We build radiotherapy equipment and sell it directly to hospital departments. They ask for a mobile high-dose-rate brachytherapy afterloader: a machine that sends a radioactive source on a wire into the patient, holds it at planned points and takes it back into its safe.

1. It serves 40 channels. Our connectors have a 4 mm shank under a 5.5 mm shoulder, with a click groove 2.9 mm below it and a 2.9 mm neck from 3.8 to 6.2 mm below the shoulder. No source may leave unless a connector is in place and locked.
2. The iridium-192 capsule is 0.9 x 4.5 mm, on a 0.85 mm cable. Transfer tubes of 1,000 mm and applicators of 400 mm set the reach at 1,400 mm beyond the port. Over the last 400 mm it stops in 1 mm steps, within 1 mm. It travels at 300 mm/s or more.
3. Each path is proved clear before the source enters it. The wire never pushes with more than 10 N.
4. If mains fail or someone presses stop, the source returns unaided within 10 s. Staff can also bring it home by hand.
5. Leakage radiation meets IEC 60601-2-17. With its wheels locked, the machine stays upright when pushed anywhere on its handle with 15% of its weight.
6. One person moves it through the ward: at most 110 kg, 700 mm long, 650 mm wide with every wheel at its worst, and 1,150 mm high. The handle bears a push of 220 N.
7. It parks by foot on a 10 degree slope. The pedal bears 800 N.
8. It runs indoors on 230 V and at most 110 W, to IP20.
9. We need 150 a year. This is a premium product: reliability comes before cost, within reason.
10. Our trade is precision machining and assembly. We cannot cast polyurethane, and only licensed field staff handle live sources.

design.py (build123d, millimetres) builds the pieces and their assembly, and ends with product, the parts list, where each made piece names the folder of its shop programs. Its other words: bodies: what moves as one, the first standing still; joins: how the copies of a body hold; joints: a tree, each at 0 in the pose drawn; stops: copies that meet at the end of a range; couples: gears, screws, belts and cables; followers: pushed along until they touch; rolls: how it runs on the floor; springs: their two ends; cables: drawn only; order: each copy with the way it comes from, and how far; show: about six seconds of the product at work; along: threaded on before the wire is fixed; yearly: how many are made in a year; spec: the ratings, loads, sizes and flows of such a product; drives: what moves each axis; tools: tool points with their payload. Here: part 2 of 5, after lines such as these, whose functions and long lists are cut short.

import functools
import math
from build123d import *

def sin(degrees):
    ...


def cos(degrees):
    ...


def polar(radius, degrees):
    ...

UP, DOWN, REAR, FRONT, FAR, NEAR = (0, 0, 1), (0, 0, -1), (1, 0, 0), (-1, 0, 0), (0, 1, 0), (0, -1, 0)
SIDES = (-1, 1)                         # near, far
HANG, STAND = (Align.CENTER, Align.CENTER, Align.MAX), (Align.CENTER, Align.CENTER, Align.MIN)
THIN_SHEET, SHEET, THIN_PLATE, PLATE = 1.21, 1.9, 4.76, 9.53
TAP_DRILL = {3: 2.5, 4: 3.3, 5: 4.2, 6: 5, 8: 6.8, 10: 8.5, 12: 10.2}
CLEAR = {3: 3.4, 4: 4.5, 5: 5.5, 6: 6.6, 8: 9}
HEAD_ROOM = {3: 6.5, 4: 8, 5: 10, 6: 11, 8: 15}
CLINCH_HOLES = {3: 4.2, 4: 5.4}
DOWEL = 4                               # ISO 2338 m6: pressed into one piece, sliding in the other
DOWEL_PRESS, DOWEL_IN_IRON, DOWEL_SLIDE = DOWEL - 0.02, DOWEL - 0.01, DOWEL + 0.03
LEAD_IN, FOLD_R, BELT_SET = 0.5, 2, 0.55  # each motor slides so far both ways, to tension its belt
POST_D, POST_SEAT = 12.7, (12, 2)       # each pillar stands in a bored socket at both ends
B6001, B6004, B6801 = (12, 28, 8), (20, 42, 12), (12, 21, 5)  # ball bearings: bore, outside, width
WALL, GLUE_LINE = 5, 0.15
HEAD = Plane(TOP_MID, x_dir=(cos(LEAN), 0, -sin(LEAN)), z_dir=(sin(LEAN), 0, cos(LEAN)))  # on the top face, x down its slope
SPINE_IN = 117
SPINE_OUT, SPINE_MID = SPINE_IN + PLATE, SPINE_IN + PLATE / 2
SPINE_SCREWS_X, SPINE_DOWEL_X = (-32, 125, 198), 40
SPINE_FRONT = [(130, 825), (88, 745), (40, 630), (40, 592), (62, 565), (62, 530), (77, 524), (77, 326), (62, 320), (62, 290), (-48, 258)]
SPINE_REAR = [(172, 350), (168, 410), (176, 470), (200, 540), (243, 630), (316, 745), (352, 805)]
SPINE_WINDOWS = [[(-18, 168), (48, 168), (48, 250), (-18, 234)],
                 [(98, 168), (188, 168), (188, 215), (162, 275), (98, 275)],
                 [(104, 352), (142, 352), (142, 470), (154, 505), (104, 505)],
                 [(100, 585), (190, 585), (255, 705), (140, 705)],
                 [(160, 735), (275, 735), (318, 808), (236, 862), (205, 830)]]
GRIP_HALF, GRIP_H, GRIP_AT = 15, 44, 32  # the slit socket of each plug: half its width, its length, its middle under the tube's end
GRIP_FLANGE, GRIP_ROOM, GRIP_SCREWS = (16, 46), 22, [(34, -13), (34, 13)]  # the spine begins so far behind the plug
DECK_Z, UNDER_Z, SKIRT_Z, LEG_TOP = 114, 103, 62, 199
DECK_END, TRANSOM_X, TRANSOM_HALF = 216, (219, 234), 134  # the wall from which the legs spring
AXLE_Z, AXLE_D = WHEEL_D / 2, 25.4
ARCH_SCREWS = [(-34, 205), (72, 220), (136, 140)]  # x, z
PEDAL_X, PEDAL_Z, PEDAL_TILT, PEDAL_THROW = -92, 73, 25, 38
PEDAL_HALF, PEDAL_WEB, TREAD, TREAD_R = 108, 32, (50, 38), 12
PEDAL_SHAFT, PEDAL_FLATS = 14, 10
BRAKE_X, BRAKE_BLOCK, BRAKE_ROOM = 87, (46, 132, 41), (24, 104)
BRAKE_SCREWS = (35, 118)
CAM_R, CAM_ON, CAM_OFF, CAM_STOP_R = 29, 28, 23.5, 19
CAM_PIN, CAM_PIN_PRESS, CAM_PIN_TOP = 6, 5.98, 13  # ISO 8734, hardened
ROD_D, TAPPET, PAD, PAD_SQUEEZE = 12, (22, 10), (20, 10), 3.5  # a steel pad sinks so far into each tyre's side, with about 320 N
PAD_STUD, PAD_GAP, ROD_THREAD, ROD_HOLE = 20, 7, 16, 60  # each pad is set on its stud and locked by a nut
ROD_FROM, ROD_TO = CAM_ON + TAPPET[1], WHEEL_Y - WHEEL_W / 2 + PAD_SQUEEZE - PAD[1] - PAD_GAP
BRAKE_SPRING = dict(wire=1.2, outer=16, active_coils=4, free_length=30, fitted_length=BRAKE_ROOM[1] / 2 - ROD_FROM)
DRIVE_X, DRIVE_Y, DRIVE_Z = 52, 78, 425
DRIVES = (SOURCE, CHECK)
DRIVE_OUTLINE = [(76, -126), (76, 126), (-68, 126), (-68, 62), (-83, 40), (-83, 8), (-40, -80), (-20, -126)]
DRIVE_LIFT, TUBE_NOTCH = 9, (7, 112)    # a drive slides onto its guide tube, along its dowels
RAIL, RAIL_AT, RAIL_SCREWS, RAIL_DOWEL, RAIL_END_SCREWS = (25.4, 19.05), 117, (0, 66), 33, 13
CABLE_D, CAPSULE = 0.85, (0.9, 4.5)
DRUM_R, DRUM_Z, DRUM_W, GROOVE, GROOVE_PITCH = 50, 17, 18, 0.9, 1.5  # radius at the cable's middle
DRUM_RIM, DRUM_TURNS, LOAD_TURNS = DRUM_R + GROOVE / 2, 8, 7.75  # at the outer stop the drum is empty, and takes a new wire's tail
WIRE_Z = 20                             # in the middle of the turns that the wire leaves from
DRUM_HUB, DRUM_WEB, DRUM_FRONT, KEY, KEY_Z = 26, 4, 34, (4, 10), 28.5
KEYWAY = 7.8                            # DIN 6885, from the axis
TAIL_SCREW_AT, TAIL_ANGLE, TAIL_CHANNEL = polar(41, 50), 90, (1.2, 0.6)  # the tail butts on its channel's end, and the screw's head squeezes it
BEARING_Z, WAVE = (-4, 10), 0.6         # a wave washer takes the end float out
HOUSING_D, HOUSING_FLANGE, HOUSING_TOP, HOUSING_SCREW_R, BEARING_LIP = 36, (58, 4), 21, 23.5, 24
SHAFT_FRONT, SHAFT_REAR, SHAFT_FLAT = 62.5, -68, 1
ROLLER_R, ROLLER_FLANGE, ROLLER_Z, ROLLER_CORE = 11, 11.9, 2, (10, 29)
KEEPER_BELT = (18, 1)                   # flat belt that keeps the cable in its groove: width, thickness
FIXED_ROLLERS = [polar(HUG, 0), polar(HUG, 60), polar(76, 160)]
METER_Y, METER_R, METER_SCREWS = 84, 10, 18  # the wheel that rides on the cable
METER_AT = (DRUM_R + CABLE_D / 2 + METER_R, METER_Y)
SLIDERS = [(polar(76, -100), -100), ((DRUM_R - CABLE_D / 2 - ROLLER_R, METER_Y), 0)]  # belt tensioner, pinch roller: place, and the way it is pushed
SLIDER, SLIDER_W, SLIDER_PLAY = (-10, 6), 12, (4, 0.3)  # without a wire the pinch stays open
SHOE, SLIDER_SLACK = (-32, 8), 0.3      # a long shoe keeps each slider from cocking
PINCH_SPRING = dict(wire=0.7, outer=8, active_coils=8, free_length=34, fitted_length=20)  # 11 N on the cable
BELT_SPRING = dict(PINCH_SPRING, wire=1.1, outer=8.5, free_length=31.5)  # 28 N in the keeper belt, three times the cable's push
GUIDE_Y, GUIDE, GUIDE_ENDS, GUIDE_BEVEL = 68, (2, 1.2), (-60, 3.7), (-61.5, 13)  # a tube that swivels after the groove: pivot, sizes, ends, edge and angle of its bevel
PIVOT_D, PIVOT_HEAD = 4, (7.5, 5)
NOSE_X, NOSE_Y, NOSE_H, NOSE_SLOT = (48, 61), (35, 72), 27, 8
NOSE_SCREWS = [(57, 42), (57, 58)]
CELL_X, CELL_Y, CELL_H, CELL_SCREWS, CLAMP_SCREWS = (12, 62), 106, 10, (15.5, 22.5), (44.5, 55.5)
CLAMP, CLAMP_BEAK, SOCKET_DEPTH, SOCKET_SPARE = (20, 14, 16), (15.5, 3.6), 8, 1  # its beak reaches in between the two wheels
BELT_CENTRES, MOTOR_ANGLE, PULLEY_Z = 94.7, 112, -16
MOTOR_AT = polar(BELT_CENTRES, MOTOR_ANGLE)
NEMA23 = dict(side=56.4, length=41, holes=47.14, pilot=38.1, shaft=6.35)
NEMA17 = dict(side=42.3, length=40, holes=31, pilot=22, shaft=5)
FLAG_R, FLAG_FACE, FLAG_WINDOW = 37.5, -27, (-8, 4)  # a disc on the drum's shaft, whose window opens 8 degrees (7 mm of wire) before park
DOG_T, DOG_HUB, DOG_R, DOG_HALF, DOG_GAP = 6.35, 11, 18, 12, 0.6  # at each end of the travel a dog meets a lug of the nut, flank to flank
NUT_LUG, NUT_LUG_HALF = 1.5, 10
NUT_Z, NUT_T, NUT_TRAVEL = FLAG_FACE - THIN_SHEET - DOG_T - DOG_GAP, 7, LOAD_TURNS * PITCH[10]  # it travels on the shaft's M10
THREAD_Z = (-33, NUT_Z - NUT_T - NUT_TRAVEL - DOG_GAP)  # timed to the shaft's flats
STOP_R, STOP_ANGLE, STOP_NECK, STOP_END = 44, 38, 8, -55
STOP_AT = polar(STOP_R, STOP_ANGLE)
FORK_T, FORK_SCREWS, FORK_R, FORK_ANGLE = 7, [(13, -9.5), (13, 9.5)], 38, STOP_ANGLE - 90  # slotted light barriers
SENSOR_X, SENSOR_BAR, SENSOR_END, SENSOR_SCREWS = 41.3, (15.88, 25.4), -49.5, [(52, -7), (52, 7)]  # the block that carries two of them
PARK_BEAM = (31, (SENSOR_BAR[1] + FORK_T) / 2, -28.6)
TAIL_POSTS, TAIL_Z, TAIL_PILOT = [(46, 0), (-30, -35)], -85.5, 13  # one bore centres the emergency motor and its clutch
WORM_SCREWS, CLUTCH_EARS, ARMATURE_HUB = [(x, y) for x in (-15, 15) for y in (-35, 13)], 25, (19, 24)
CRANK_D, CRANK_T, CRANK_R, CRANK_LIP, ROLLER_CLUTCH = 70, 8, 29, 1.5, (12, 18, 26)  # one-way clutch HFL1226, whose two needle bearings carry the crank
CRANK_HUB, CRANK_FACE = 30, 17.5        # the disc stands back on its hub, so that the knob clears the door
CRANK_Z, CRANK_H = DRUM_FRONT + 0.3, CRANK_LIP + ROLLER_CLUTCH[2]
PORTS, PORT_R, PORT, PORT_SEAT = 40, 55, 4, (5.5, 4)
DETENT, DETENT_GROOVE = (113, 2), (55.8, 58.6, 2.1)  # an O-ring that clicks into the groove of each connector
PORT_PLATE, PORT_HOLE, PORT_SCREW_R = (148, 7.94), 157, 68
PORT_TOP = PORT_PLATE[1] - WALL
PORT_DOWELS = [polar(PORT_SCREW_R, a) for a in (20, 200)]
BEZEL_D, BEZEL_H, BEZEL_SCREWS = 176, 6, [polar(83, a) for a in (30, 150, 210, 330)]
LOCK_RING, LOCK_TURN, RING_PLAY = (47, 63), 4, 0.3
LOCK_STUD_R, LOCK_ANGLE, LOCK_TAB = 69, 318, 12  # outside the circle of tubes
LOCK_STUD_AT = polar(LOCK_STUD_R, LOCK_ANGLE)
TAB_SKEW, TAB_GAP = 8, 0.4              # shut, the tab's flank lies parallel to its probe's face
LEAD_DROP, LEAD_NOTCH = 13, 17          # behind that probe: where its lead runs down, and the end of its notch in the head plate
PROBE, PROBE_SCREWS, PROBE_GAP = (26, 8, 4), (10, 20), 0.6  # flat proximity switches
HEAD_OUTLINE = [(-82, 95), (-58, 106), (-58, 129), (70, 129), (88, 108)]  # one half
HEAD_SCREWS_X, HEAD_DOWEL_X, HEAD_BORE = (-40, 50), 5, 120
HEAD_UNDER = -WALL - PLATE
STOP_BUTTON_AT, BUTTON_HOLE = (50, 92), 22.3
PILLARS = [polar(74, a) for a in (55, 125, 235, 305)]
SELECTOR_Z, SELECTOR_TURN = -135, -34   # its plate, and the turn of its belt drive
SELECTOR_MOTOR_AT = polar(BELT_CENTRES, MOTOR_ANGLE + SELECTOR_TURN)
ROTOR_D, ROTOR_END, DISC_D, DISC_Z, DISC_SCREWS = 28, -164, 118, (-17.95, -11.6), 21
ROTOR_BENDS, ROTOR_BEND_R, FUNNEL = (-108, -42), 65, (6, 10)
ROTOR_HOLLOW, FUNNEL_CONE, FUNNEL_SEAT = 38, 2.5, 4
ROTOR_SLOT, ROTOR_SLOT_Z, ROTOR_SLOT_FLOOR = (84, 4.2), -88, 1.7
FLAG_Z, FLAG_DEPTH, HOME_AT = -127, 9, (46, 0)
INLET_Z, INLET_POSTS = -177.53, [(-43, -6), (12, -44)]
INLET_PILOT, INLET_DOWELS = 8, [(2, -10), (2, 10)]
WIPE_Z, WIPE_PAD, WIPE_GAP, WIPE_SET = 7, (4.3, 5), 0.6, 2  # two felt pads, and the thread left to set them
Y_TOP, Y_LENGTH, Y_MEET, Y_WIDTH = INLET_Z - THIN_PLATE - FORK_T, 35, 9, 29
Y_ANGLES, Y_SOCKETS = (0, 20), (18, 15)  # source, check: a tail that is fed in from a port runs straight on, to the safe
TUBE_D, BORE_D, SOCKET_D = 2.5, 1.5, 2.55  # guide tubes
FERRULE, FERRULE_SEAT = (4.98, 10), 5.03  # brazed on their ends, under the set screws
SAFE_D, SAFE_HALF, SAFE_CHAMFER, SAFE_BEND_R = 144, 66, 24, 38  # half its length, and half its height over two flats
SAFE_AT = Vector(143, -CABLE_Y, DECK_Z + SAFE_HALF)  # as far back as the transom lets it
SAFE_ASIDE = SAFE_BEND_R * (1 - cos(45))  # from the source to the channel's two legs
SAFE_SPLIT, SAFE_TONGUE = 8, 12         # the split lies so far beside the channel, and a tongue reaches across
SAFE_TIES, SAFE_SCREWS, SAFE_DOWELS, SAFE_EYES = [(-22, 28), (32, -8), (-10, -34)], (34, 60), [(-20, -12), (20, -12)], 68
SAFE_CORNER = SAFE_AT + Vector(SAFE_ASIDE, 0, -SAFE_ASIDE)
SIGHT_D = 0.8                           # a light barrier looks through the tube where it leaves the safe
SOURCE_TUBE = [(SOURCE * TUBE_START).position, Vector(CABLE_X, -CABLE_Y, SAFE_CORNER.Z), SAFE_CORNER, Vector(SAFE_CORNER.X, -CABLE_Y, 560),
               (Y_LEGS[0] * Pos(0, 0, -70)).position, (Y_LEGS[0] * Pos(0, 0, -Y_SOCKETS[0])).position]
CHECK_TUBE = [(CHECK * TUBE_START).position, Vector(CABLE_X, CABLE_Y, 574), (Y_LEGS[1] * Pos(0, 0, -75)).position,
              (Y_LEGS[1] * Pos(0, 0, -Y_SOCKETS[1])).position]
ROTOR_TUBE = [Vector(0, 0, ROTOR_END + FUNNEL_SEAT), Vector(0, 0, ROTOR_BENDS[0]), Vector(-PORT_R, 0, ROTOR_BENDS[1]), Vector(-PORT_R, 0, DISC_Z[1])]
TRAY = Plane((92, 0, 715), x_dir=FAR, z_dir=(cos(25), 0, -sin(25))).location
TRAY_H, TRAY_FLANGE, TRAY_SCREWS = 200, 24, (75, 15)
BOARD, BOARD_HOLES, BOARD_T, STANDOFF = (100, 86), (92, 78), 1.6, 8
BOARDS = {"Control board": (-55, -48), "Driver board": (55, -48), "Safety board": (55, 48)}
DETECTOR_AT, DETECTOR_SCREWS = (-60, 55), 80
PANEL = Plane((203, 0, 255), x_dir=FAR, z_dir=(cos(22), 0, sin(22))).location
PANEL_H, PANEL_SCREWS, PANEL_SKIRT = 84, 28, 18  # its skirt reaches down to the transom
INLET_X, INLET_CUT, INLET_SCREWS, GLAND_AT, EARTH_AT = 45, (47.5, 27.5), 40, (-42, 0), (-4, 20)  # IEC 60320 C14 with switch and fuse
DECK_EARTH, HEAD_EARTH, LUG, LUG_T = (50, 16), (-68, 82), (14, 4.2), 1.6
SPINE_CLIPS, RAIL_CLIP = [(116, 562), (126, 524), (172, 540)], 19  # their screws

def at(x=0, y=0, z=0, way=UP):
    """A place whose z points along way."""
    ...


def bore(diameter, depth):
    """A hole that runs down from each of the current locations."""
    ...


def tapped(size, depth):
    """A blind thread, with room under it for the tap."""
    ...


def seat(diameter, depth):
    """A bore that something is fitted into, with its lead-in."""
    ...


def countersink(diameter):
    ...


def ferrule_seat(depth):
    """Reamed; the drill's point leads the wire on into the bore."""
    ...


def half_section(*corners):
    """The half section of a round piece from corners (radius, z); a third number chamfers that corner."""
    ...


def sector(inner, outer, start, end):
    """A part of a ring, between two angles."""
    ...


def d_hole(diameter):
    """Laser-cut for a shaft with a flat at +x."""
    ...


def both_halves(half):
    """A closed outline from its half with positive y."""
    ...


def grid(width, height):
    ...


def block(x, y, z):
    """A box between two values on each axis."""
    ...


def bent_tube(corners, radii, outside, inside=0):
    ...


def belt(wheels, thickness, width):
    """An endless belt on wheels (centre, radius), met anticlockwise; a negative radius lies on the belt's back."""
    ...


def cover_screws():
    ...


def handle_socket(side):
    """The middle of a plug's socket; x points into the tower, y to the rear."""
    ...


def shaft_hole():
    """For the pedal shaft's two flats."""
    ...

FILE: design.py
def pedal_web():
    """The pedal's upright part; the treads are folded from its two level edges."""
    inner, bend = PEDAL_HALF - TREAD[0], -THIN_PLATE
    half = [(0, PEDAL_WEB / 2), (14, PEDAL_WEB / 2), (inner - 14, 1), (inner - 5, 1), (inner - 5, bend - 3), (inner, bend - 3), (inner, bend),
            (PEDAL_HALF, bend), (PEDAL_HALF, bend - 10), (14, -PEDAL_WEB / 2 - 2), (0, -PEDAL_WEB / 2 - 2)]
    hole = shaft_hole()
    with BuildSketch() as web:
        Polygon(*half[1:-1], *[(-x, y) for x, y in reversed(half[1:-1])], align=None)
        fillet(web.vertices().filter_by(lambda v: abs(v.X) < 15), 30)
        fillet(web.vertices().filter_by(lambda v: abs(v.X) > PEDAL_HALF - 1 and v.Y < bend - 1), 5)
        add(hole, mode=Mode.SUBTRACT)
    return web.sketch


def make_pedal():
    """x along the pedal, z toward the foot."""
    web, t = pedal_web(), THIN_PLATE
    with BuildPart() as pedal:
        extrude(web, amount=t)
        for side in SIDES:
            with BuildSketch(Plane.YZ.offset(side * (PEDAL_HALF - TREAD[0] / 2))):
                with Locations((-t, 2 * t)):
                    Circle(2 * t)
                    Circle(t, mode=Mode.SUBTRACT)
                    Rectangle(10, 10, align=(Align.MIN, Align.MAX), mode=Mode.INTERSECT)
                Polygon((0, 2 * t), (t, 2 * t), (t, TREAD[1]), (0, TREAD[1]), align=None)
            extrude(amount=TREAD[0] / 2, both=True)
        fillet(pedal.edges().filter_by(Axis.Y).group_by(Axis.Z)[-1], TREAD_R)
    return pedal.part


def make_pedal_bar():
    """Welded behind the pedal: it takes the treads' twist, and lengthens the seat on the flats."""
    hole, half = shaft_hole(), [(12, 13), (44, -3.5), (84, -4.5), (84, -12.5), (12, -16)]
    with BuildPart() as bar:
        with BuildSketch() as outline:
            Polygon(*half, *[(-x, y) for x, y in reversed(half)], align=None)
            fillet(outline.vertices(), 3)
            add(hole, mode=Mode.SUBTRACT)
        extrude(amount=-PLATE)
    return bar.part


def make_pedal_shaft():
    """Along z; the pedal lies from z = 0 up, its bar below."""
    radius, length, nose = PEDAL_SHAFT / 2 - 0.03, BRAKE_X + BRAKE_BLOCK[0] / 2 - PEDAL_X, THIN_PLATE - 0.2
    section = half_section((0, nose), (radius, nose, LEAD_IN), (radius, -length, 1), (0, -length))
    with BuildPart() as shaft:
        revolve(section, Axis.Z)
        with Locations(*[(0, side * (PEDAL_FLATS / 2 + 2), -PLATE) for side in SIDES]):
            Box(20, 4, 2 * PLATE, align=STAND, mode=Mode.SUBTRACT)
        with Locations((0, 0, nose)):
            tapped(5, 12)
        with Locations(at(0, 0, PEDAL_X - BRAKE_X) * Rot(0, 0, -PEDAL_TILT) * at(0, 10, 0, FAR)):
            bore(CAM_PIN_PRESS, 20)
    return shaft.part


def make_brake_cam():
    """Flats for on and off; the corner between them passes the tappets, so that either setting holds."""
    length = BRAKE_ROOM[0] - 0.4
    with BuildPart() as cam:
        with BuildSketch():
            Circle(CAM_R)
            Rectangle(2 * CAM_ON, 60, mode=Mode.INTERSECT)
            Rectangle(2 * CAM_OFF, 60, rotation=-PEDAL_THROW, mode=Mode.INTERSECT)
        extrude(amount=length / 2, both=True)
        with Locations((0, 0, length / 2)):
            seat(PEDAL_SHAFT, length)
        with BuildSketch(*[Plane.XY.offset(side * length / 2) for side in SIDES]):  # for the two stop pins
            with BuildLine(mode=Mode.PRIVATE) as track:
                CenterArc((0, 0), CAM_STOP_R, 90 - PEDAL_THROW, PEDAL_THROW)
            SlotArc(track.edge(), CAM_PIN + 0.1)
        extrude(amount=6, both=True, mode=Mode.SUBTRACT)
        with Locations(at(0, -CAM_R, 0, NEAR)):
            bore(CAM_PIN_PRESS, CAM_R + CAM_PIN_TOP + 1)
    return cam.part


def make_brake_block():
    """Hangs under the deck; z = 0 is the height of shaft and rods."""
    (length, width, height), top = BRAKE_BLOCK, UNDER_Z - PEDAL_Z
    with BuildPart() as frame:
        with BuildSketch(Plane.XY.offset(top)):
            RectangleRounded(length, width, 4)
            RectangleRounded(*BRAKE_ROOM, 5, mode=Mode.SUBTRACT)
            with Locations(*grid(*BRAKE_SCREWS)):
                Circle(CLEAR[5] / 2, mode=Mode.SUBTRACT)
        extrude(amount=-height)
        with Locations(at(-length / 2, 0, 0, FRONT)):
            seat(PEDAL_SHAFT, length)
        with Locations(at(-length / 2, 0, CAM_STOP_R, FRONT)):
            bore(CAM_PIN_PRESS, length)
        with Locations(*[at(0, side * width / 2, 0, (0, side, 0)) for side in SIDES]):
            seat(ROD_D + 0.03, width / 2)
    return frame.part


def make_brake_rod():
    """Along z from its shoulder, which the tappet is screwed against."""
    radius, length = ROD_D / 2 - 0.02, ROD_TO - ROD_FROM
    section = half_section((0, -9), (3, -9, 0.7), (3, -2.5), (2.2, -2.5), (2.2, 0), (radius, 0, LEAD_IN), (radius, length, LEAD_IN), (0, length))
    with BuildPart() as rod:
        revolve(section, Axis.Z)
        with Locations((0, 0, length)):
            tapped(6, ROD_THREAD)
        with Locations(at(radius, 0, ROD_HOLE, REAR)):
            bore(CLEAR[4], ROD_D)  # for a tommy bar
    return rod.part


def make_tappet():
    radius, length = TAPPET[0] / 2, TAPPET[1]
    section = half_section((3, 0), (radius, 0, LEAD_IN), (radius, -length, 1), (3, -length))
    with BuildPart() as tappet:
        revolve(section, Axis.Z)
    return tappet.part


def make_brake_pad():
    section = half_section((0, -PAD_STUD), (3, -PAD_STUD, 0.7), (3, -2.5), (2.2, -2.5), (2.2, 0), (PAD[0] / 2, 0), (PAD[0] / 2, PAD[1], 1), (0, PAD[1]))
    with BuildPart() as pad:
        revolve(section, Axis.Z)
    return pad.part


def coil_spring(wire, outer, fitted_length, **_):
    return sleeve(outer - 2 * wire, outer, fitted_length)


def make_brake_spring():
    return coil_spring(**BRAKE_SPRING)


# ---------------------------------------------------------------- spine and safe

def on_spine(place):
    """A place in the tower, brought into the spine plate's own frame."""
    return Plane((0, place.position.Y + PLATE / 2, 0), x_dir=REAR, z_dir=NEAR).location.inverse() * place


def xz(place):
    return (place.position.X, place.position.Z)


def rail_places():
    """The middle of each rail's front face; the upper is the lower, turned over."""
    return [drive * Pos(DRIVE_Y, RAIL_AT, -PLATE) for drive in DRIVES]


def make_spine_plate():
    """x and y are the tower's x and z."""
    top = [xz(HEAD.location * Pos(x, 0, HEAD_UNDER)) for x in (HEAD_OUTLINE[3][0], HEAD_OUTLINE[1][0] - 1)]
    handle = [xz(handle_socket(1) * Pos(0, GRIP_ROOM, side * (GRIP_H / 2 + 2))) for side in (1, -1)]
    panel = [xz(PANEL * Pos(0, side * PANEL_H / 2, 0)) for side in SIDES]
    foot = [(SPINE_FRONT[-1][0], DECK_Z), (-16, DECK_Z), (-16, AXLE_Z + 17), (16, AXLE_Z + 17), (16, DECK_Z), (DECK_END - 2, DECK_Z), (DECK_END - 2, LEG_TOP + 5)]
    lugs = [place * Pos(0, 0, -WALL) for place in cover_screws()[:3]]
    with BuildPart() as plate:
        with BuildSketch() as outline:
            Polygon(*foot, *panel, *SPINE_REAR, *top, *handle, *SPINE_FRONT, align=None)
            for lug in lugs:
                Polygon(*[xz(lug * Pos(x, 0, z)) for x, z in ((-9, 0), (9, 0), (24, -20), (-24, -20))], align=None)
            fillet(outline.vertices().filter_by(lambda v: abs(v.X) < 17 and abs(v.Y - AXLE_Z - 17) < 1), 12)
        extrude(amount=PLATE)
        with BuildSketch() as windows:
            for corners in SPINE_WINDOWS:
                Polygon(*corners, align=None)
            fillet(windows.vertices(), 10)
        extrude(amount=PLATE, mode=Mode.SUBTRACT)
        with Locations((0, 0, PLATE)):
            with Locations(*[xz(rail * Pos(0, 0, -RAIL[0] / 2 + side * RAIL_END_SCREWS / 2)) for rail in rail_places() for side in SIDES]):
                bore(CLEAR[5], PLATE)
            with Locations(*[xz(handle_socket(1) * Pos(0, y, z)) for y, z in GRIP_SCREWS]):
                bore(CLEAR[8], PLATE)
            with Locations(*SPINE_CLIPS):
                bore(4, PLATE)
            with Locations(*[xz(TRAY * Pos(0, side * TRAY_SCREWS[0], TRAY_SCREWS[1])) for side in SIDES]):
                bore(CLEAR[4], PLATE)
            with Locations(*ARCH_SCREWS):
                bore(5, PLATE)
        with Locations(*[on_spine(at(x, 0, DECK_Z, DOWN)) for x in SPINE_SCREWS_X]):
            tapped(6, 16)
        with Locations(*[on_spine(HEAD.location * Pos(x, 0, HEAD_UNDER)) for x in HEAD_SCREWS_X]):
            tapped(5, 14)
        with Locations(on_spine(at(SPINE_DOWEL_X, 0, DECK_Z, DOWN)), on_spine(HEAD.location * Pos(HEAD_DOWEL_X, 0, HEAD_UNDER))):
            bore(DOWEL_SLIDE, 11)
        with Locations(*[on_spine(place) for place in (*lugs, *[PANEL * Pos(0, side * PANEL_SCREWS, 0) for side in SIDES])]):
            tapped(4, 10)
    return plate.part


def make_rail():
    """x across the tower; z = 0 is the face that the drives lie on."""
    depth, height = RAIL
    with BuildPart() as rail:
        Box(2 * SPINE_IN, height, depth, align=HANG)
        with Locations(*[(side * (DRIVE_Y - x), 0) for side in SIDES for x in RAIL_SCREWS]):
            tapped(5, 13)
        with Locations(*[(side * (DRIVE_Y - RAIL_DOWEL), 0) for side in SIDES]):
            bore(DOWEL_PRESS, 11)
        with Locations(*[at(side * RAIL_CLIP, 0, -depth, DOWN) for side in SIDES]):
            tapped(4, 10)
        with Locations(*[at(end * SPINE_IN, 0, -depth / 2 + side * RAIL_END_SCREWS / 2, (end, 0, 0)) for end in SIDES for side in SIDES]):
            tapped(5, 13)
    return rail.part


def safe_threads(side):
    """In one half: two for the screws through the deck, and one for a lifting eye."""
    return [at(end * SAFE_SCREWS[0] / 2, -SAFE_HALF, side * SAFE_SCREWS[1] / 2, NEAR) for end in SIDES] + [at(0, SAFE_HALF, side * SAFE_EYES / 2, FAR)]


def outlet_place():
    """Of the light barrier on the safe's top, in the safe's frame."""
    return Plane((SAFE_ASIDE, SAFE_HALF + FORK_T, 0), x_dir=DOWN, z_dir=FAR).location


def safe_tongue(width):
    """Follows the channel, from its plane to the split."""
    inner, outer = SAFE_BEND_R - width / 2, SAFE_BEND_R + width / 2
    with BuildPart() as tongue:
        with BuildSketch():
            with Locations((SAFE_ASIDE - SAFE_BEND_R - SAFE_D, SAFE_BEND_R - SAFE_ASIDE + SAFE_D)):
                RectangleRounded(2 * (SAFE_D + outer), 2 * (SAFE_D + outer), outer)
                RectangleRounded(2 * (SAFE_D + inner), 2 * (SAFE_D + inner), inner, mode=Mode.SUBTRACT)
        extrude(amount=SAFE_SPLIT)
    return tongue.part


def safe_half(side):
    """One half of the shield, about the parked source; y is up, and the channel lies in z = 0."""
    radius = SAFE_D / 2
    section = half_section((0, -SAFE_HALF), (radius, -SAFE_HALF, SAFE_CHAMFER), (radius, SAFE_HALF, SAFE_CHAMFER), (0, SAFE_HALF))
    channel = bent_tube([Vector(-radius - 1, -SAFE_ASIDE), Vector(SAFE_ASIDE, -SAFE_ASIDE), Vector(SAFE_ASIDE, radius)], SAFE_BEND_R, TUBE_D + 0.2)
    near = block((-radius, radius), (-radius, radius), (SAFE_SPLIT, radius)) + safe_tongue(SAFE_TONGUE + 0.2 * (side < 0))
    with BuildPart() as half:
        revolve(section, Axis.Z)
        Box(2 * SAFE_D, 2 * SAFE_HALF, 2 * SAFE_D, mode=Mode.INTERSECT)
        add(near, mode=Mode.INTERSECT if side > 0 else Mode.SUBTRACT)
        add(channel, mode=Mode.SUBTRACT)
        with Locations(*safe_threads(side)):
            bore(8, 16)
        if side > 0:
            with Locations(*[(x, y, SAFE_HALF) for x, y in SAFE_TIES]):
                bore(CLEAR[8], SAFE_HALF)
                bore(HEAD_ROOM[8], 14)
        else:
            with Locations(*[(x, y, SAFE_SPLIT) for x, y in SAFE_TIES]):
                bore(8, 18)
            with Locations(*[outlet_place() * Pos(x, y, -FORK_T) for x, y in FORK_SCREWS]):
                bore(3, 7)
            with Locations(*[at(x, -SAFE_HALF, z, NEAR) for x, z in SAFE_DOWELS]):
                seat(DOWEL + 0.2, 11)
    return half.part


def make_near_shield():
    return safe_half(1)


def make_far_shield():
    return safe_half(-1)


def sight_place():
    return at(SAFE_CORNER.X + TUBE_D, SAFE_CORNER.Y, SAFE_AT.Z + SAFE_HALF + FORK_T / 2, REAR)


def make_source_tube():
    bent = bent_tube(SOURCE_TUBE, SAFE_BEND_R, TUBE_D, BORE_D)
    with BuildPart() as tube:
        add(bent)
        with Locations(sight_place()):
            bore(SIGHT_D, 2 * TUBE_D)
    return tube.part


def make_ferrule():
    radius, length = FERRULE[0] / 2, FERRULE[1]
    section = half_section((SOCKET_D / 2, 0), (radius, 0, 0.3), (radius, length, 0.3), (SOCKET_D / 2, length))
    with BuildPart() as ferrule:
        revolve(section, Axis.Z)
    return ferrule.part


def make_check_tube():
    return bent_tube(CHECK_TUBE, SAFE_BEND_R, TUBE_D, BORE_D)


def make_capsule():
    section = half_section((0, -CAPSULE[1] / 2), (CAPSULE[0] / 2, -CAPSULE[1] / 2), (CAPSULE[0] / 2, CAPSULE[1] / 2, 0.25), (0, CAPSULE[1] / 2))
    with BuildPart() as capsule:
        revolve(section, Axis.Z)
    return capsule.part



def slider_places():
    return [Location((*place, 0), (0, 0, way)) for place, way in SLIDERS]


def sensor_place(*point):
    """In the sensor block's frame, whose x points away from the drum's axis."""
    return Rot(0, 0, FORK_ANGLE) * Pos(*point)


def barrier_places():
    """On the sensor block: the park barrier astride the flag, and the overtravel barrier round the nut's vane."""
    radius, _, z = PARK_BEAM
    return [at(radius, SENSOR_BAR[1] / 2 + FORK_T, z, FAR), at(FORK_R, 0, SENSOR_END - FORK_T, DOWN)]


def make_drive_plate():
    rear_end = SLIDER[0] - PINCH_SPRING["fitted_length"]
    with BuildPart() as plate:
        with BuildSketch() as outline:
            Polygon(*DRIVE_OUTLINE, align=None)
            fillet(outline.vertices(), 8)
            for place, play in zip(slider_places(), SLIDER_PLAY):
                with Locations(place * Pos(rear_end, 0)):
                    RectangleRounded(SLIDER[1] + play - rear_end, SLIDER_W + 0.2, 2.1, align=(Align.MIN, Align.CENTER), mode=Mode.SUBTRACT)
            with Locations(MOTOR_AT):
                SlotCenterToCenter(2 * BELT_SET, NEMA23["pilot"] + 0.1, rotation=MOTOR_ANGLE, mode=Mode.SUBTRACT)
            with Locations(*[(RAIL_DOWEL, side * RAIL_AT + (DRIVE_LIFT + 1) / 2) for side in SIDES]):
                SlotCenterToCenter(DRIVE_LIFT + 1, DOWEL + 0.1, rotation=90, mode=Mode.SUBTRACT)
            with Locations((DRUM_R, TUBE_NOTCH[1] + 15)):
                SlotOverall(30, TUBE_NOTCH[0], rotation=90, mode=Mode.SUBTRACT)
        extrude(amount=-PLATE)
        seat(HOUSING_D, -BEARING_Z[0])
        bore(BEARING_LIP, PLATE)
        with Locations(MOTOR_AT):
            with Locations(*grid(NEMA23["holes"], NEMA23["holes"])):
                bore(4, PLATE)
        with PolarLocations(HOUSING_SCREW_R, 3):
            bore(4, PLATE)
        with Locations(*FIXED_ROLLERS):
            bore(5, PLATE)
        with Locations(*NOSE_SCREWS, STOP_AT):
            bore(4, PLATE)
        with Locations(*[(x, CELL_Y) for x in CELL_SCREWS]):
            bore(3, PLATE)
        with Locations(*[sensor_place(*screw) for screw in SENSOR_SCREWS]):
            bore(CLEAR[4], PLATE)
        with Locations(METER_AT):
            bore(10.1, PLATE)
            with Locations(*[(0, side * METER_SCREWS / 2) for side in SIDES]):
                bore(CLEAR[3], PLATE)
        with Locations(*TAIL_POSTS, *[(x, side * RAIL_AT) for x in RAIL_SCREWS for side in SIDES]):
            bore(CLEAR[5], PLATE)
        with Locations(*[at(x, y, -PLATE, DOWN) for x, y in TAIL_POSTS]):
            bore(*POST_SEAT)
    return plate.part


def make_bearing_housing():
    """A cup for two 6001 bearings; the drive plate closes it."""
    outer, (flange, flange_t), floor = HOUSING_D / 2, HOUSING_FLANGE, BEARING_Z[1] + B6001[2] + WAVE
    section = half_section((B6001[1] / 2, BEARING_Z[0] + 0.1, LEAD_IN), (outer - 0.02, BEARING_Z[0] + 0.1, LEAD_IN), (outer - 0.02, 0), (flange / 2, 0, 0.3),
                           (flange / 2, flange_t, 0.3), (outer, flange_t), (outer, HOUSING_TOP, LEAD_IN), (BEARING_LIP / 2, HOUSING_TOP),
                           (BEARING_LIP / 2, floor), (B6001[1] / 2, floor))
    with BuildPart() as housing:
        revolve(section, Axis.Z)
        with Locations((0, 0, flange_t)):
            with PolarLocations(HOUSING_SCREW_R, 3):
                bore(CLEAR[4], flange_t)
    return housing.part


def make_drum_shaft():
    radius, (thread_from, thread_to) = B6001[0] / 2, THREAD_Z
    collar = (BEARING_Z[0] + B6001[2], BEARING_Z[1])
    section = half_section((0, SHAFT_FRONT), (radius, SHAFT_FRONT, LEAD_IN), (radius, collar[1]), (7.5, collar[1]), (7.5, collar[0]), (radius, collar[0]),
                           (radius, thread_from, 0.2), (4, thread_from), (4, thread_from - 2.5), (5, thread_from - 2.5), (5, thread_to, 1),
                           (4, thread_to), (4, SHAFT_REAR, LEAD_IN), (0, SHAFT_REAR))
    with BuildPart() as shaft:
        revolve(section, Axis.Z)
        with BuildSketch(Plane.YZ.offset(radius - 2.5)):  # keyway for DIN 6885 A 4 x 4
            with Locations((0, KEY_Z)):
                SlotOverall(KEY[1], KEY[0], rotation=90)
        extrude(amount=4, mode=Mode.SUBTRACT)
        add([block((radius - SHAFT_FLAT, 10), (-10, 10), (thread_from, thread_from + 13)),
             block((4 - SHAFT_FLAT, 10), (-10, 10), (SHAFT_REAR, thread_to))], mode=Mode.SUBTRACT)
        with Locations((0, 0, SHAFT_FRONT)):
            tapped(4, 9)
    return shaft.part


def tail_way():
    """Leaves the groove at a tangent, and passes under the tail screw's head."""
    return Pos(*polar(DRUM_R / 2, TAIL_ANGLE), DRUM_Z + DRUM_W / 2) * CenterArc((0, 0), DRUM_R / 2, TAIL_ANGLE, -90, mode=Mode.PRIVATE).edge()


def drum_blank():
    back, front, way = DRUM_Z - DRUM_W / 2, DRUM_Z + DRUM_W / 2, Pos(0, 0, -DRUM_Z - DRUM_W / 2) * tail_way()
    section = half_section((6, front - DRUM_WEB, LEAD_IN), (DRUM_R - 5, front - DRUM_WEB), (DRUM_R - 5, back), (DRUM_RIM, back, LEAD_IN), (DRUM_RIM, front, LEAD_IN),
                           (DRUM_HUB / 2, front), (DRUM_HUB / 2, DRUM_FRONT, LEAD_IN), (6, DRUM_FRONT, LEAD_IN))
    with BuildPart() as drum:
        revolve(section, Axis.Z)
        add(block((0, KEYWAY), (-KEY[0] / 2, KEY[0] / 2), (0, DRUM_FRONT)), mode=Mode.SUBTRACT)
        with Locations(at(DRUM_HUB / 2, 0, (front + DRUM_FRONT) / 2, REAR)):
            bore(4, DRUM_HUB / 2)
        with Locations((*TAIL_SCREW_AT, front)):
            bore(3, DRUM_WEB)
        with BuildSketch(Plane.XY.offset(front)):
            SlotArc(way, TAIL_CHANNEL[0])
        extrude(amount=-TAIL_CHANNEL[1], mode=Mode.SUBTRACT)
    return drum.part


def make_drum():
    """A bell over the bearing housing, with a left-hand helical groove for the cable."""
    blank, start = drum_blank(), DRUM_Z - DRUM_W / 2 - GROOVE_PITCH
    with BuildPart() as turn:
        with BuildLine() as helix:
            Helix(GROOVE_PITCH, GROOVE_PITCH, DRUM_RIM, center=(0, 0, start), lefthand=True)
        with BuildSketch(Plane.XZ):
            with Locations((DRUM_RIM, start)):
                Rectangle(2 * GROOVE, GROOVE)
        sweep(path=helix.line, is_frenet=True)
    with BuildPart() as drum:
        add(blank)
        for k in range(round(DRUM_W / GROOVE_PITCH) + 2):
            add(turn.part.moved(Pos(0, 0, k * GROOVE_PITCH)), mode=Mode.SUBTRACT, clean=False)
    return drum.part


def make_roller():
    """A bought idler on two ball bearings; its flanges guide the belt."""
    low, high, race = DRUM_Z - DRUM_W / 2 - 0.3, DRUM_Z + DRUM_W / 2 + 0.3, ROLLER_CORE[0] / 2 + 0.03
    section = half_section((race, low - 2), (ROLLER_FLANGE, low - 2), (ROLLER_FLANGE, low), (ROLLER_R, low), (ROLLER_R, high), (ROLLER_FLANGE, high),
                           (ROLLER_FLANGE, high + 2), (race, high + 2), (race, DRUM_Z + 1), (race + 1, DRUM_Z), (race, DRUM_Z - 1))
    with BuildPart() as roller:
        revolve(section, Axis.Z)
    return roller.part


def make_roller_core():
    race, front = ROLLER_CORE[0] / 2, ROLLER_Z + ROLLER_CORE[1]
    section = half_section((2.55, ROLLER_Z), (race, ROLLER_Z), (race, DRUM_Z - 1), (race + 1, DRUM_Z), (race, DRUM_Z + 1), (race, front), (2.55, front))
    with BuildPart() as core:
        revolve(section, Axis.Z)
    return core.part


def make_slider():
    """Runs in a slot of the drive plate, between its flange and its shoe; the tongue guides its spring."""
    (rear, front), under, top = SLIDER, -PLATE - SLIDER_SLACK, ROLLER_Z - SHEET
    with BuildPart() as slider:
        with BuildSketch(Plane.XY.offset(under)):
            with Locations(((rear + front) / 2, 0)):
                RectangleRounded(front - rear, SLIDER_W, 2.2)
        extrude(amount=top - under)
        with BuildSketch(Plane.XY.offset(under)):
            with Locations(((rear + front) / 2, 0)):
                RectangleRounded(front - rear, SLIDER_W + 6, 2.2)
        extrude(amount=-2.5)
        with Locations((rear - 7, 0, -PLATE / 2)):
            Box(14, 4.2, 4.2)
        with Locations((0, 0, top)):
            bore(5, 13)
    return slider.part


def make_slider_shoe():
    rear, front = SHOE
    with BuildPart() as shoe:
        with BuildSketch(Plane.XY.offset(ROLLER_Z)):
            with Locations(((rear + front) / 2, 0)):
                RectangleRounded(front - rear, SLIDER_W + 6, 3)
            Circle(CLEAR[5] / 2, mode=Mode.SUBTRACT)
        extrude(amount=-SHEET)
    return shoe.part


def make_pinch_spring():
    return coil_spring(**PINCH_SPRING)


def make_belt_spring():
    return coil_spring(**BELT_SPRING)


def make_keeper_belt():
    first, second, third = FIXED_ROLLERS
    wheels = [(first, ROLLER_R), ((0, 0), -DRUM_RIM), (second, ROLLER_R), (third, ROLLER_R), (SLIDERS[0][0], ROLLER_R)]
    return belt(wheels, KEEPER_BELT[1], KEEPER_BELT[0])


def make_nose():
    """Carries the swivelling guide, whose swing the walls of its slot limit."""
    floor = DRUM_R + PIVOT_HEAD[1] / 2 + 0.1
    with BuildPart() as nose:
        add(block(NOSE_X, NOSE_Y, (0, NOSE_H)))
        add(block((NOSE_X[0], floor), NOSE_Y, (WIRE_Z - NOSE_SLOT / 2, WIRE_Z + NOSE_SLOT / 2)), mode=Mode.SUBTRACT)
        with Locations(*[(x, y, NOSE_H) for x, y in NOSE_SCREWS]):
            bore(CLEAR[4], NOSE_H)
        with Locations(at(floor, GUIDE_Y, WIRE_Z, FRONT)):
            bore(DOWEL_SLIDE, NOSE_X[1] - floor)
    return nose.part


def make_guide_pivot():
    """The guide passes through its head along x; its groove takes a clip DIN 6799 3.2."""
    (head, height), shank, clip = PIVOT_HEAD, PIVOT_D / 2 - 0.01, NOSE_X[1] - DRUM_R + 0.1
    section = half_section((0, -height / 2), (head / 2, -height / 2), (head / 2, height / 2), (shank, height / 2), (shank, clip), (1.6, clip),
                           (1.6, clip + 0.7), (shank, clip + 0.7), (shank, clip + 2.5, 0.3), (0, clip + 2.5))
    with BuildPart() as pivot:
        revolve(section, Axis.Z)
        with Locations(at(head / 2, 0, 0, REAR)):
            bore(GUIDE[0] + 0.05, head)
    return pivot.part

def make_wire_guide():
    """Along x. Its bevelled mouth lies close on the drum, so that the wire is never free to bow; the wire itself steers it."""
    (outside, inside), (mouth, end), (edge, angle) = GUIDE, GUIDE_ENDS, GUIDE_BEVEL
    with BuildPart() as guide:
        with BuildSketch(Plane.YZ.offset(mouth)):
            Circle(outside / 2)
            Circle(inside / 2, mode=Mode.SUBTRACT)
        extrude(amount=end - mouth)
        split(bisect_by=Plane((edge, 0, outside / 2), z_dir=(sin(angle), 0, cos(angle))))
    return guide.part


def make_meter_wheel():
    section = half_section((3, 4, 0.3), (6, 4, 0.3), (6, WIRE_Z - 6), (METER_R, WIRE_Z - 6, 0.3), (METER_R, WIRE_Z + 6, 0.3), (3, WIRE_Z + 6))
    with BuildPart() as wheel:
        revolve(section, Axis.Z)
        with Locations(at(6, 0, 7.5, REAR)):
            bore(3, 6)
    return wheel.part


def make_tube_clamp():
    """Holds the guide tube's ferrule on the load cell's free end; the origin lies on the cable."""
    (width, length, height), (beak, tip), floor = CLAMP, CLAMP_BEAK, CELL_H - WIRE_Z
    half = [(width / 2, length / 2), (width / 2, -length / 2), (6, -length / 2), (tip / 2, -beak)]
    with BuildPart() as clamp:
        with BuildSketch(Plane.XY.offset(floor)) as outline:
            Polygon(*half, *[(-x, y) for x, y in reversed(half)], align=None)
            fillet(outline.vertices().filter_by(lambda v: v.Y > -beak + 1), 2.2)
            with Locations(*[(x - DRUM_R, 0) for x in CLAMP_SCREWS]):
                Circle(CLEAR[3] / 2, mode=Mode.SUBTRACT)
        extrude(amount=height)
        with Locations(at(0, length / 2, 0, FAR)):
            ferrule_seat(SOCKET_DEPTH)
            countersink(FERRULE_SEAT + 2 * LEAD_IN)
        with Locations(at(0, -beak, 0, NEAR)):
            bore(BORE_D, beak)
            countersink(3)
        with Locations((0, 3, floor + height)):
            bore(3, floor + height)
    return clamp.part


def make_stop_nut():
    """Its fork runs on the stop post, and its vane into the overtravel barrier. Its faces never seat: a lug on each meets a dog."""
    lug = sector(DOG_HUB + 1, DOG_R, -NUT_LUG_HALF, NUT_LUG_HALF)
    with BuildPart() as nut:
        with BuildSketch() as outline:
            Circle(9)
            Polygon((0, -7.5), (STOP_R + 6, -7.5), (STOP_R + 6, 7.5), (0, 7.5), align=None)
            Rectangle(3, FORK_R + 2.5, align=(Align.CENTER, Align.MAX))
            fillet(outline.vertices().filter_by(lambda v: v.Y < 0 and Vector(v).length < 12 and abs(v.X) > 1), 2.2)
            with Locations((STOP_R + 5, 0)):
                SlotCenterToCenter(11, STOP_NECK + 0.1, mode=Mode.SUBTRACT)
            Circle(5, mode=Mode.SUBTRACT)
        extrude(amount=-NUT_T)
        extrude(Pos(0, 0, NUT_LUG) * lug, amount=NUT_T + 2 * NUT_LUG, dir=DOWN)
    return nut.part


def dog(shaft, angle):
    """Hangs from z = 0; its arm points along an angle, and its set screw lies at +x."""
    arm, hole = sector(DOG_HUB - 1, DOG_R, angle - DOG_HALF, angle + DOG_HALF), d_hole(shaft)
    with BuildPart() as lever:
        with BuildSketch():
            Circle(DOG_HUB)
            add(arm)
            add(hole, mode=Mode.SUBTRACT)
        extrude(amount=-DOG_T)
        with Locations(at(DOG_HUB, 0, -DOG_T / 2, REAR)):
            bore(4, DOG_HUB)
    return lever.part


def make_park_dog():
    return dog(B6001[0], STOP_ANGLE + NUT_LUG_HALF + DOG_HALF)


def make_end_dog():
    return dog(8, STOP_ANGLE - NUT_LUG_HALF - DOG_HALF - 360 * LOAD_TURNS)


def make_park_flag():
    """Light passes only at park, so that a dead lamp or dirt reads as "out"."""
    beam = FORK_ANGLE + math.degrees(math.atan2(PARK_BEAM[1], PARK_BEAM[0]))
    window, hole = sector(FLAG_R - 6, FLAG_R + 1, *[beam + edge for edge in FLAG_WINDOW]), d_hole(B6001[0])
    with BuildPart() as flag:
        with BuildSketch():
            Circle(FLAG_R)
            add([window, hole], mode=Mode.SUBTRACT)
        extrude(amount=-THIN_SHEET)
    return flag.part


def make_sensor_block():
    depth, width = SENSOR_BAR
    with BuildPart() as bar:
        add(block((SENSOR_X, SENSOR_X + depth), (-width / 2, width / 2), (SENSOR_END, -PLATE)))
        with Locations(*[(x, y, -PLATE) for x, y in SENSOR_SCREWS]):
            tapped(4, 12)
        with Locations(*[place * Pos(x, y, -FORK_T) for place in barrier_places() for x, y in FORK_SCREWS]):
            tapped(3, 7)
    return bar.part


def make_stop_post():
    """Keeps the nut from turning."""
    section = half_section((CLEAR[4] / 2, -PLATE), (6, -PLATE), (6, FLAG_FACE + 3, 0.3), (STOP_NECK / 2, FLAG_FACE + 3), (STOP_NECK / 2, STOP_END, 0.3), (CLEAR[4] / 2, STOP_END))
    with BuildPart() as stop:
        revolve(section, Axis.Z)
    return stop.part


def post(gap):
    """Hangs between a plate over z = 0 and one so far under it, with a pilot and an M5 thread at each end."""
    pilot, depth = POST_SEAT[0] / 2 - 0.015, POST_SEAT[1]
    end = [(0, depth), (pilot, depth, 0.3), (pilot, -0.5), (POST_D / 2, -1.5)]
    section = half_section(*end, *[(r, -gap - z, *rest) for r, z, *rest in reversed(end)])
    with BuildPart() as pillar:
        revolve(section, Axis.Z)
        with Locations(at(0, 0, depth), at(0, 0, -gap - depth, DOWN)):
            tapped(5, 12)
    return pillar.part


def make_tail_post():
    return post(-TAIL_Z - PLATE)


def make_tail_plate():
    """Carries the emergency motor and its clutch."""
    with BuildPart() as plate:
        with BuildSketch() as outline:
            Polygon((-38.5, -44), (18, -44), (55, -8), (55, 8), (20, 21), (-20, 21), (-38.5, 0), align=None)
            fillet(outline.vertices(), 6)
            for size, places in ((5, TAIL_POSTS), (4, WORM_SCREWS), (3, [(side * CLUTCH_EARS, 0) for side in SIDES])):
                with Locations(*places):
                    Circle(CLEAR[size] / 2, mode=Mode.SUBTRACT)
        extrude(amount=-THIN_PLATE)
        seat(TAIL_PILOT + 0.03, THIN_PLATE)
        with Locations(*TAIL_POSTS):
            bore(*POST_SEAT)
    return plate.part


def make_crank():
    """The clutch is pressed in against a lip."""
    seat_r, hub_r, back = ROLLER_CLUTCH[1] / 2 - 0.022, CRANK_HUB / 2, CRANK_FACE - CRANK_T
    section = half_section((7, 0), (hub_r, 0, LEAD_IN), (hub_r, back), (CRANK_D / 2, back, 1), (CRANK_D / 2, CRANK_FACE, 1), (hub_r, CRANK_FACE),
                           (hub_r, CRANK_H, 2), (seat_r, CRANK_H, LEAD_IN), (seat_r, CRANK_LIP), (7, CRANK_LIP))
    with BuildPart() as crank:
        revolve(section, Axis.Z)
        with Locations((CRANK_R, 0, CRANK_FACE)):
            bore(5, CRANK_T)
    return crank.part


def make_crank_knob():
    section = half_section((0, -7.5), (2.5, -7.5, 0.6), (2.5, -2), (1.9, -2), (1.9, 0), (5, 0), (5, 3), (7, 12), (7, 20, 2), (0, 20))
    with BuildPart() as knob:
        revolve(section, Axis.Z)
    return knob.part



def ports(turn=0):
    return [polar(PORT_R, 180 + turn + 360 * k / PORTS) for k in range(PORTS)]


def locked_tab():
    """Where the lock ring's tab stands when it is shut; x points outward."""
    return Rot(0, 0, LOCK_ANGLE + LOCK_TURN) * Pos(LOCK_STUD_R, 0)


def lock_probe():
    """The face of the probe that sees the shut tab; x points away from the tab."""
    return locked_tab() * Rot(0, 0, TAB_SKEW + 90) * Pos(LOCK_TAB / 2 + TAB_GAP, 0)


def probe_places():
    """On the rotor's disc, facing the connector over its outlet; and under the port plate, facing the shut ring's tab."""
    return [Pos(PORT / 2 + PROBE_GAP - PORT_R, 0, DISC_Z[1]), lock_probe() * at(0, 0, -WALL, DOWN)]


def make_head_plate():
    with BuildPart() as plate:
        with BuildSketch(Plane.XY.offset(-WALL)) as outline:
            Polygon(*both_halves(HEAD_OUTLINE), align=None)
            fillet(outline.vertices(), 6)
            Circle(HEAD_BORE / 2, mode=Mode.SUBTRACT)
            with Locations((STOP_BUTTON_AT[0] - 12, STOP_BUTTON_AT[1])):
                RectangleRounded(58, 36, 6, mode=Mode.SUBTRACT)
            with Locations(locked_tab() * Pos(-12, 12)):
                RectangleRounded(40, 50, 5, mode=Mode.SUBTRACT)
            with Locations(lock_probe() * Pos(PROBE[0], 0)):
                SlotOverall(2 * LEAD_NOTCH, PROBE[1], mode=Mode.SUBTRACT)
        extrude(amount=-PLATE)
        with Locations((0, 0, -WALL)):
            seat(2 * LOCK_RING[1] + RING_PLAY + 0.1, SHEET + RING_PLAY)
            with Locations(*PILLARS, *[(x, side * SPINE_MID) for x in HEAD_SCREWS_X for side in SIDES]):
                bore(CLEAR[5], PLATE)
                bore(HEAD_ROOM[5], 5.53)
            with PolarLocations(PORT_SCREW_R, 4):
                bore(4, PLATE)
            with Locations(*BEZEL_SCREWS, HEAD_EARTH):
                bore(4, PLATE)
            with Locations(*PORT_DOWELS, *[(HEAD_DOWEL_X, side * SPINE_MID) for side in SIDES]):
                bore(DOWEL_PRESS, PLATE)
        with Locations(*[at(x, y, HEAD_UNDER, DOWN) for x, y in PILLARS]):
            bore(*POST_SEAT)
    return plate.part


def stud_track(width):
    with BuildSketch() as slot:
        with BuildLine(mode=Mode.PRIVATE) as track:
            CenterArc((0, 0), LOCK_STUD_R, LOCK_ANGLE, LOCK_TURN)
        SlotArc(track.edge(), width)
    return slot.sketch


def port_plate_blank():
    """Each connector's shoulder seats on the floor of its counterbore, the reference plane."""
    (diameter, thickness), track = PORT_PLATE, stud_track(4.1)
    with BuildPart() as plate:
        with Locations((0, 0, PORT_TOP)):
            Cylinder(diameter / 2, thickness, align=HANG)
            with Locations(*ports()):
                bore(PORT + 0.1, thickness)
                bore(*PORT_SEAT)
            with PolarLocations(PORT_SCREW_R, 4):
                bore(CLEAR[4], thickness)
                bore(HEAD_ROOM[4], 4.44)
            with Locations(*PORT_DOWELS):
                bore(DOWEL_SLIDE, thickness)
        extrude(track, amount=10, both=True, mode=Mode.SUBTRACT)
        with Locations(at(0, 0, -WALL, DOWN)):
            seat(B6801[1], B6801[2] + WAVE)
        with Locations(*[probe_places()[1] * Pos(x, 0) for x in PROBE_SCREWS]):
            tapped(3, 4.8)
    return plate.part


def make_port_plate():
    blank, (inner, outer, depth) = port_plate_blank(), DETENT_GROOVE
    with BuildPart() as plate:
        add(blank)
        with BuildSketch(Plane.XY.offset(-WALL)):
            Circle(outer)
            Circle(inner, mode=Mode.SUBTRACT)
        extrude(amount=depth, mode=Mode.SUBTRACT)
    return plate.part


def make_lock_ring():
    """Turned by its stud, its keyholes close on the connectors' necks; a thumb nut clamps it to the port plate."""
    inner, outer = LOCK_RING
    with BuildPart() as ring:
        with BuildSketch():
            Circle(outer)
            Circle(inner, mode=Mode.SUBTRACT)
            with Locations(Location(LOCK_STUD_AT, LOCK_ANGLE + TAB_SKEW) * Pos(-2, 0)):
                RectangleRounded(16, LOCK_TAB, 2)
            with Locations(*ports()):
                Circle(PORT / 2 + 0.25, mode=Mode.SUBTRACT)
            with PolarLocations(PORT_R, PORTS, -LOCK_TURN / 2):
                SlotCenterToCenter(PORT_R * sin(LOCK_TURN), 3, rotation=90, mode=Mode.SUBTRACT)
            with Locations(LOCK_STUD_AT):
                Circle(2, mode=Mode.SUBTRACT)  # self-clinching stud M4
        extrude(amount=-SHEET)
    return ring.part


def make_bezel():
    """Clamps the shell on the head plate, and covers the gap round the port plate."""
    inner = PORT_PLATE[0] / 2 + 0.3
    section = half_section((inner, 0), (BEZEL_D / 2, 0), (BEZEL_D / 2, BEZEL_H, 1), (inner, BEZEL_H, 3))
    with BuildPart() as bezel:
        revolve(section, Axis.Z)
        with Locations(*[(x, y, BEZEL_H) for x, y in BEZEL_SCREWS]):
            bore(CLEAR[4], BEZEL_H)
    return bezel.part


def make_pillar():
    return post(HEAD_UNDER - SELECTOR_Z)


def make_inlet_post():
    return post(SELECTOR_Z - PLATE - INLET_Z)


def make_selector_plate():
    motor_x, motor_y = SELECTOR_MOTOR_AT
    with BuildPart() as plate:
        with BuildSketch() as outline:
            Polygon((-52, -70), (54, -70), (54, 70), (motor_x + 23, 80), (motor_x + 23, motor_y + 22), (motor_x - 23, motor_y + 22), (motor_x - 23, 70), (-52, 70), align=None)
            fillet(outline.vertices(), 6)
            with Locations(SELECTOR_MOTOR_AT):
                SlotCenterToCenter(2 * BELT_SET, NEMA17["pilot"] + 0.1, rotation=MOTOR_ANGLE + SELECTOR_TURN, mode=Mode.SUBTRACT)
                with Locations(*grid(NEMA17["holes"], NEMA17["holes"])):
                    SlotCenterToCenter(4 * BELT_SET, 3.6, rotation=MOTOR_ANGLE + SELECTOR_TURN, mode=Mode.SUBTRACT)
        extrude(amount=-PLATE)
        seat(B6801[1], B6801[2])
        bore(17.5, PLATE)
        with Locations(*PILLARS, *INLET_POSTS):
            bore(CLEAR[5], PLATE)
        with Locations(*PILLARS, *[at(x, y, -PLATE, DOWN) for x, y in INLET_POSTS]):
            bore(*POST_SEAT)
        with Locations(HOME_AT):
            bore(8.2, PLATE)
    return plate.part


def rotor_blank():
    journal, body = B6801[0] / 2, ROTOR_D / 2
    section = half_section((0, -WALL + B6801[2]), (journal, -WALL + B6801[2], LEAD_IN), (journal, -WALL), (7.2, -WALL, 0.2), (7.2, DISC_Z[0]), (body, DISC_Z[0], 0.3),
                           (body, SELECTOR_Z + 2, LEAD_IN), (7.2, SELECTOR_Z + 2), (7.2, SELECTOR_Z), (journal, SELECTOR_Z), (journal, ROTOR_END, LEAD_IN), (0, ROTOR_END))
    with BuildPart() as shaft:
        revolve(section, Axis.Z)
        with Locations(at(0, 0, ROTOR_END, DOWN)):
            seat(FUNNEL[0] - 0.02, ROTOR_HOLLOW)
    return shaft.part


def make_rotor_shaft():
    """The guide tube comes up its hollow end, and leaves the axis through a slot."""
    journal, body, blank = B6801[0] / 2, ROTOR_D / 2, rotor_blank()
    with BuildPart() as shaft:
        add(blank)
        with BuildSketch(Plane.YZ.offset(ROTOR_SLOT_FLOOR)):
            with Locations((0, ROTOR_SLOT_Z)):
                SlotOverall(*ROTOR_SLOT, rotation=90)
        extrude(amount=-20, mode=Mode.SUBTRACT)
        add(block((journal - SHAFT_FLAT, 10), (-10, 10), (ROTOR_END, ROTOR_END + 8)), mode=Mode.SUBTRACT)
        with Locations(at(body, 0, FLAG_Z, REAR)):
            bore(DOWEL_PRESS, FLAG_DEPTH)
        with Locations(*[(0, side * DISC_SCREWS / 2, DISC_Z[0]) for side in SIDES]):
            tapped(3, 9)
    return shaft.part


def make_rotor_disc():
    """Holds the tube's outlet on the port circle, and shuts the other 39 ports."""
    under, top = DISC_Z
    with BuildPart() as disc:
        with Locations((0, 0, top)):
            Cylinder(DISC_D / 2, top - under, align=HANG)
            seat(14.47, 10)
            with Locations(*[(0, side * DISC_SCREWS / 2) for side in SIDES]):
                bore(CLEAR[3], 10)
                bore(5.8, 3.2)
            with Locations((-PORT_R, 0)):
                bore(SOCKET_D, 10)
            with PolarLocations(32, 6, 30):
                bore(22, 10)
        with Locations(*[probe_places()[0] * Pos(x, 0) for x in PROBE_SCREWS]):
            bore(3, 10)
    return disc.part


def make_rotor_tube():
    return bent_tube(ROTOR_TUBE, ROTOR_BEND_R, TUBE_D, BORE_D)


def make_funnel():
    """Glued into the rotor's hollow end: a 30 degree entry, and a socket for the tube."""
    radius, length = FUNNEL[0] / 2 - 0.025, FUNNEL[1]
    mouth = BORE_D / 2 + FUNNEL_CONE * sin(30) / cos(30)
    section = half_section((mouth, 0), (radius, 0), (radius, length, 0.3), (SOCKET_D / 2, length), (SOCKET_D / 2, FUNNEL_SEAT), (BORE_D / 2, FUNNEL_SEAT), (BORE_D / 2, FUNNEL_CONE))
    with BuildPart() as funnel:
        revolve(section, Axis.Z)
    return funnel.part


def make_inlet_plate():
    with BuildPart() as plate:
        with BuildSketch() as outline:
            Polygon((-52, -14), (4, -53), (21, -53), (21, 17), (-10, 17), (-52, 3), align=None)
            fillet(outline.vertices(), 5)
            for size, places in ((5, INLET_POSTS), (3, FORK_SCREWS)):
                with Locations(*places):
                    Circle(CLEAR[size] / 2, mode=Mode.SUBTRACT)
        extrude(amount=-THIN_PLATE)
        seat(INLET_PILOT + 0.03, THIN_PLATE)
        with Locations(*INLET_POSTS):
            bore(*POST_SEAT)
        with Locations(*INLET_DOWELS):
            bore(DOWEL_PRESS, THIN_PLATE)
    return plate.part


def inlet_outline():
    with BuildSketch() as outline:
        with Locations((6, 0)):
            RectangleRounded(26, Y_WIDTH, 3)
    return outline.sketch


def wipe_places():
    """The back of each felt pad; z points outward."""
    return [at(0, side * (WIPE_GAP / 2 + WIPE_PAD[1]), WIPE_Z, (0, side, 0)) for side in SIDES]


def make_wipe_block():
    """Two felt pads wipe the cable just before the rotor; each is changed through the hole of its set screw."""
    outline, height = inlet_outline(), ROTOR_END - 0.5 - INLET_Z
    with BuildPart() as wiper:
        extrude(outline, amount=height)
        Cylinder(INLET_PILOT / 2 - 0.02, THIN_PLATE, align=HANG)
        with Locations(at(0, 0, height), at(0, 0, -THIN_PLATE, DOWN)):
            bore(BORE_D, height)
            countersink(4)
        with Locations(*[(x, y, height) for x, y in FORK_SCREWS]):
            bore(3, height)
        with Locations(*wipe_places()):
            Cylinder(2.5, Y_WIDTH, align=STAND, mode=Mode.SUBTRACT)
            bore(5, WIPE_SET)
            bore(TAP_DRILL[5], WIPE_PAD[1] + WIPE_GAP)
    return wiper.part


def make_wipe_pad():
    with BuildPart() as pad:
        Cylinder(WIPE_PAD[0] / 2, WIPE_PAD[1], align=HANG)
    return pad.part


def y_legs():
    """In the Y-piece's own frame; each runs down its -z."""
    return [Location((0, 0, -Y_MEET), (angle, 0, 0)) for angle in Y_ANGLES]


def y_screws():
    return [leg * at(-FERRULE[0] / 2, 0, -floor - 4, FRONT) for leg, floor in zip(y_legs(), Y_SOCKETS)]


def y_blank():
    outline = inlet_outline()
    with BuildPart() as joint:
        extrude(outline, amount=-Y_LENGTH)
        with Locations(*FORK_SCREWS):
            bore(CLEAR[3], Y_LENGTH)
        with Locations(*INLET_DOWELS):
            bore(DOWEL_SLIDE, 6)
    return joint.part


def make_y_piece():
    blank = y_blank()
    with BuildPart() as joint:
        add(blank)
        bore(BORE_D, Y_LENGTH)
        countersink(4)
        with Locations(y_legs()[1]):
            bore(BORE_D, Y_LENGTH)
        for leg, floor in zip(y_legs(), Y_SOCKETS):
            with Locations(leg * at(0, 0, -Y_LENGTH, DOWN)):
                ferrule_seat(Y_LENGTH - floor)
        with Locations(*[place * Pos(0, 0, 10) for place in y_screws()]):
            bore(3, 10 + FERRULE[0] / 2)
    return joint.part



def channel(width, length, flange):
    """A sheet with its underside on z = 0 and a flange folded up at both ends of x."""
    with BuildSketch(Plane.XZ) as section:
        with Locations((0, flange)):
            RectangleRounded(width, 2 * flange, FOLD_R + SHEET)
            RectangleRounded(width - 2 * SHEET, 2 * (flange - SHEET), FOLD_R, mode=Mode.SUBTRACT)
            Rectangle(width + 2, flange + 1, align=(Align.CENTER, Align.MIN), mode=Mode.SUBTRACT)
    with BuildPart() as folded:
        extrude(section.sketch, amount=length / 2, both=True)
    return folded.part


def standoff_places():
    return [(x + dx, y + dy) for x, y in BOARDS.values() for dx, dy in grid(*BOARD_HOLES)]


def detector_screws():
    return [(DETECTOR_AT[0] + side * DETECTOR_SCREWS / 2, DETECTOR_AT[1]) for side in SIDES]


def tray_screws():
    return [at(end * SPINE_IN, side * TRAY_SCREWS[0], TRAY_SCREWS[1], (end, 0, 0)) for end in SIDES for side in SIDES]


def make_tray():
    folded = channel(2 * SPINE_IN, TRAY_H, TRAY_FLANGE)
    with BuildPart() as tray:
        add(folded)
        with Locations(*[(x, y, SHEET) for x, y in standoff_places() + detector_screws()]):
            bore(CLINCH_HOLES[3], SHEET)  # self-clinching standoffs M3
        with Locations(*tray_screws()):
            bore(CLINCH_HOLES[4], SHEET)  # self-clinching nuts M4
    return tray.part


def board():
    with BuildPart() as bare:
        with BuildSketch():
            Rectangle(*BOARD)
            with Locations(*grid(*BOARD_HOLES)):
                Circle(1.6, mode=Mode.SUBTRACT)
        extrude(amount=BOARD_T)
    return bare.part


def make_control_board():
    return board()


def make_driver_board():
    return board()


def make_safety_board():
    return board()


def make_connector_panel():
    with BuildPart() as panel:
        with BuildSketch():
            with Locations((0, -PANEL_SKIRT / 2)):
                RectangleRounded(2 * SPINE_OUT + 2, PANEL_H - 4 + PANEL_SKIRT, 4)
            with Locations(*grid(2 * SPINE_MID, 2 * PANEL_SCREWS), EARTH_AT):
                Circle(CLEAR[4] / 2, mode=Mode.SUBTRACT)
            with Locations((INLET_X, 0)):
                RectangleRounded(*INLET_CUT, 2, mode=Mode.SUBTRACT)
                with Locations(*[(0, side * INLET_SCREWS / 2) for side in SIDES]):
                    Circle(CLEAR[3] / 2, mode=Mode.SUBTRACT)
            with Locations(GLAND_AT):
                Circle(8.15, mode=Mode.SUBTRACT)
        extrude(amount=SHEET)
    return panel.part
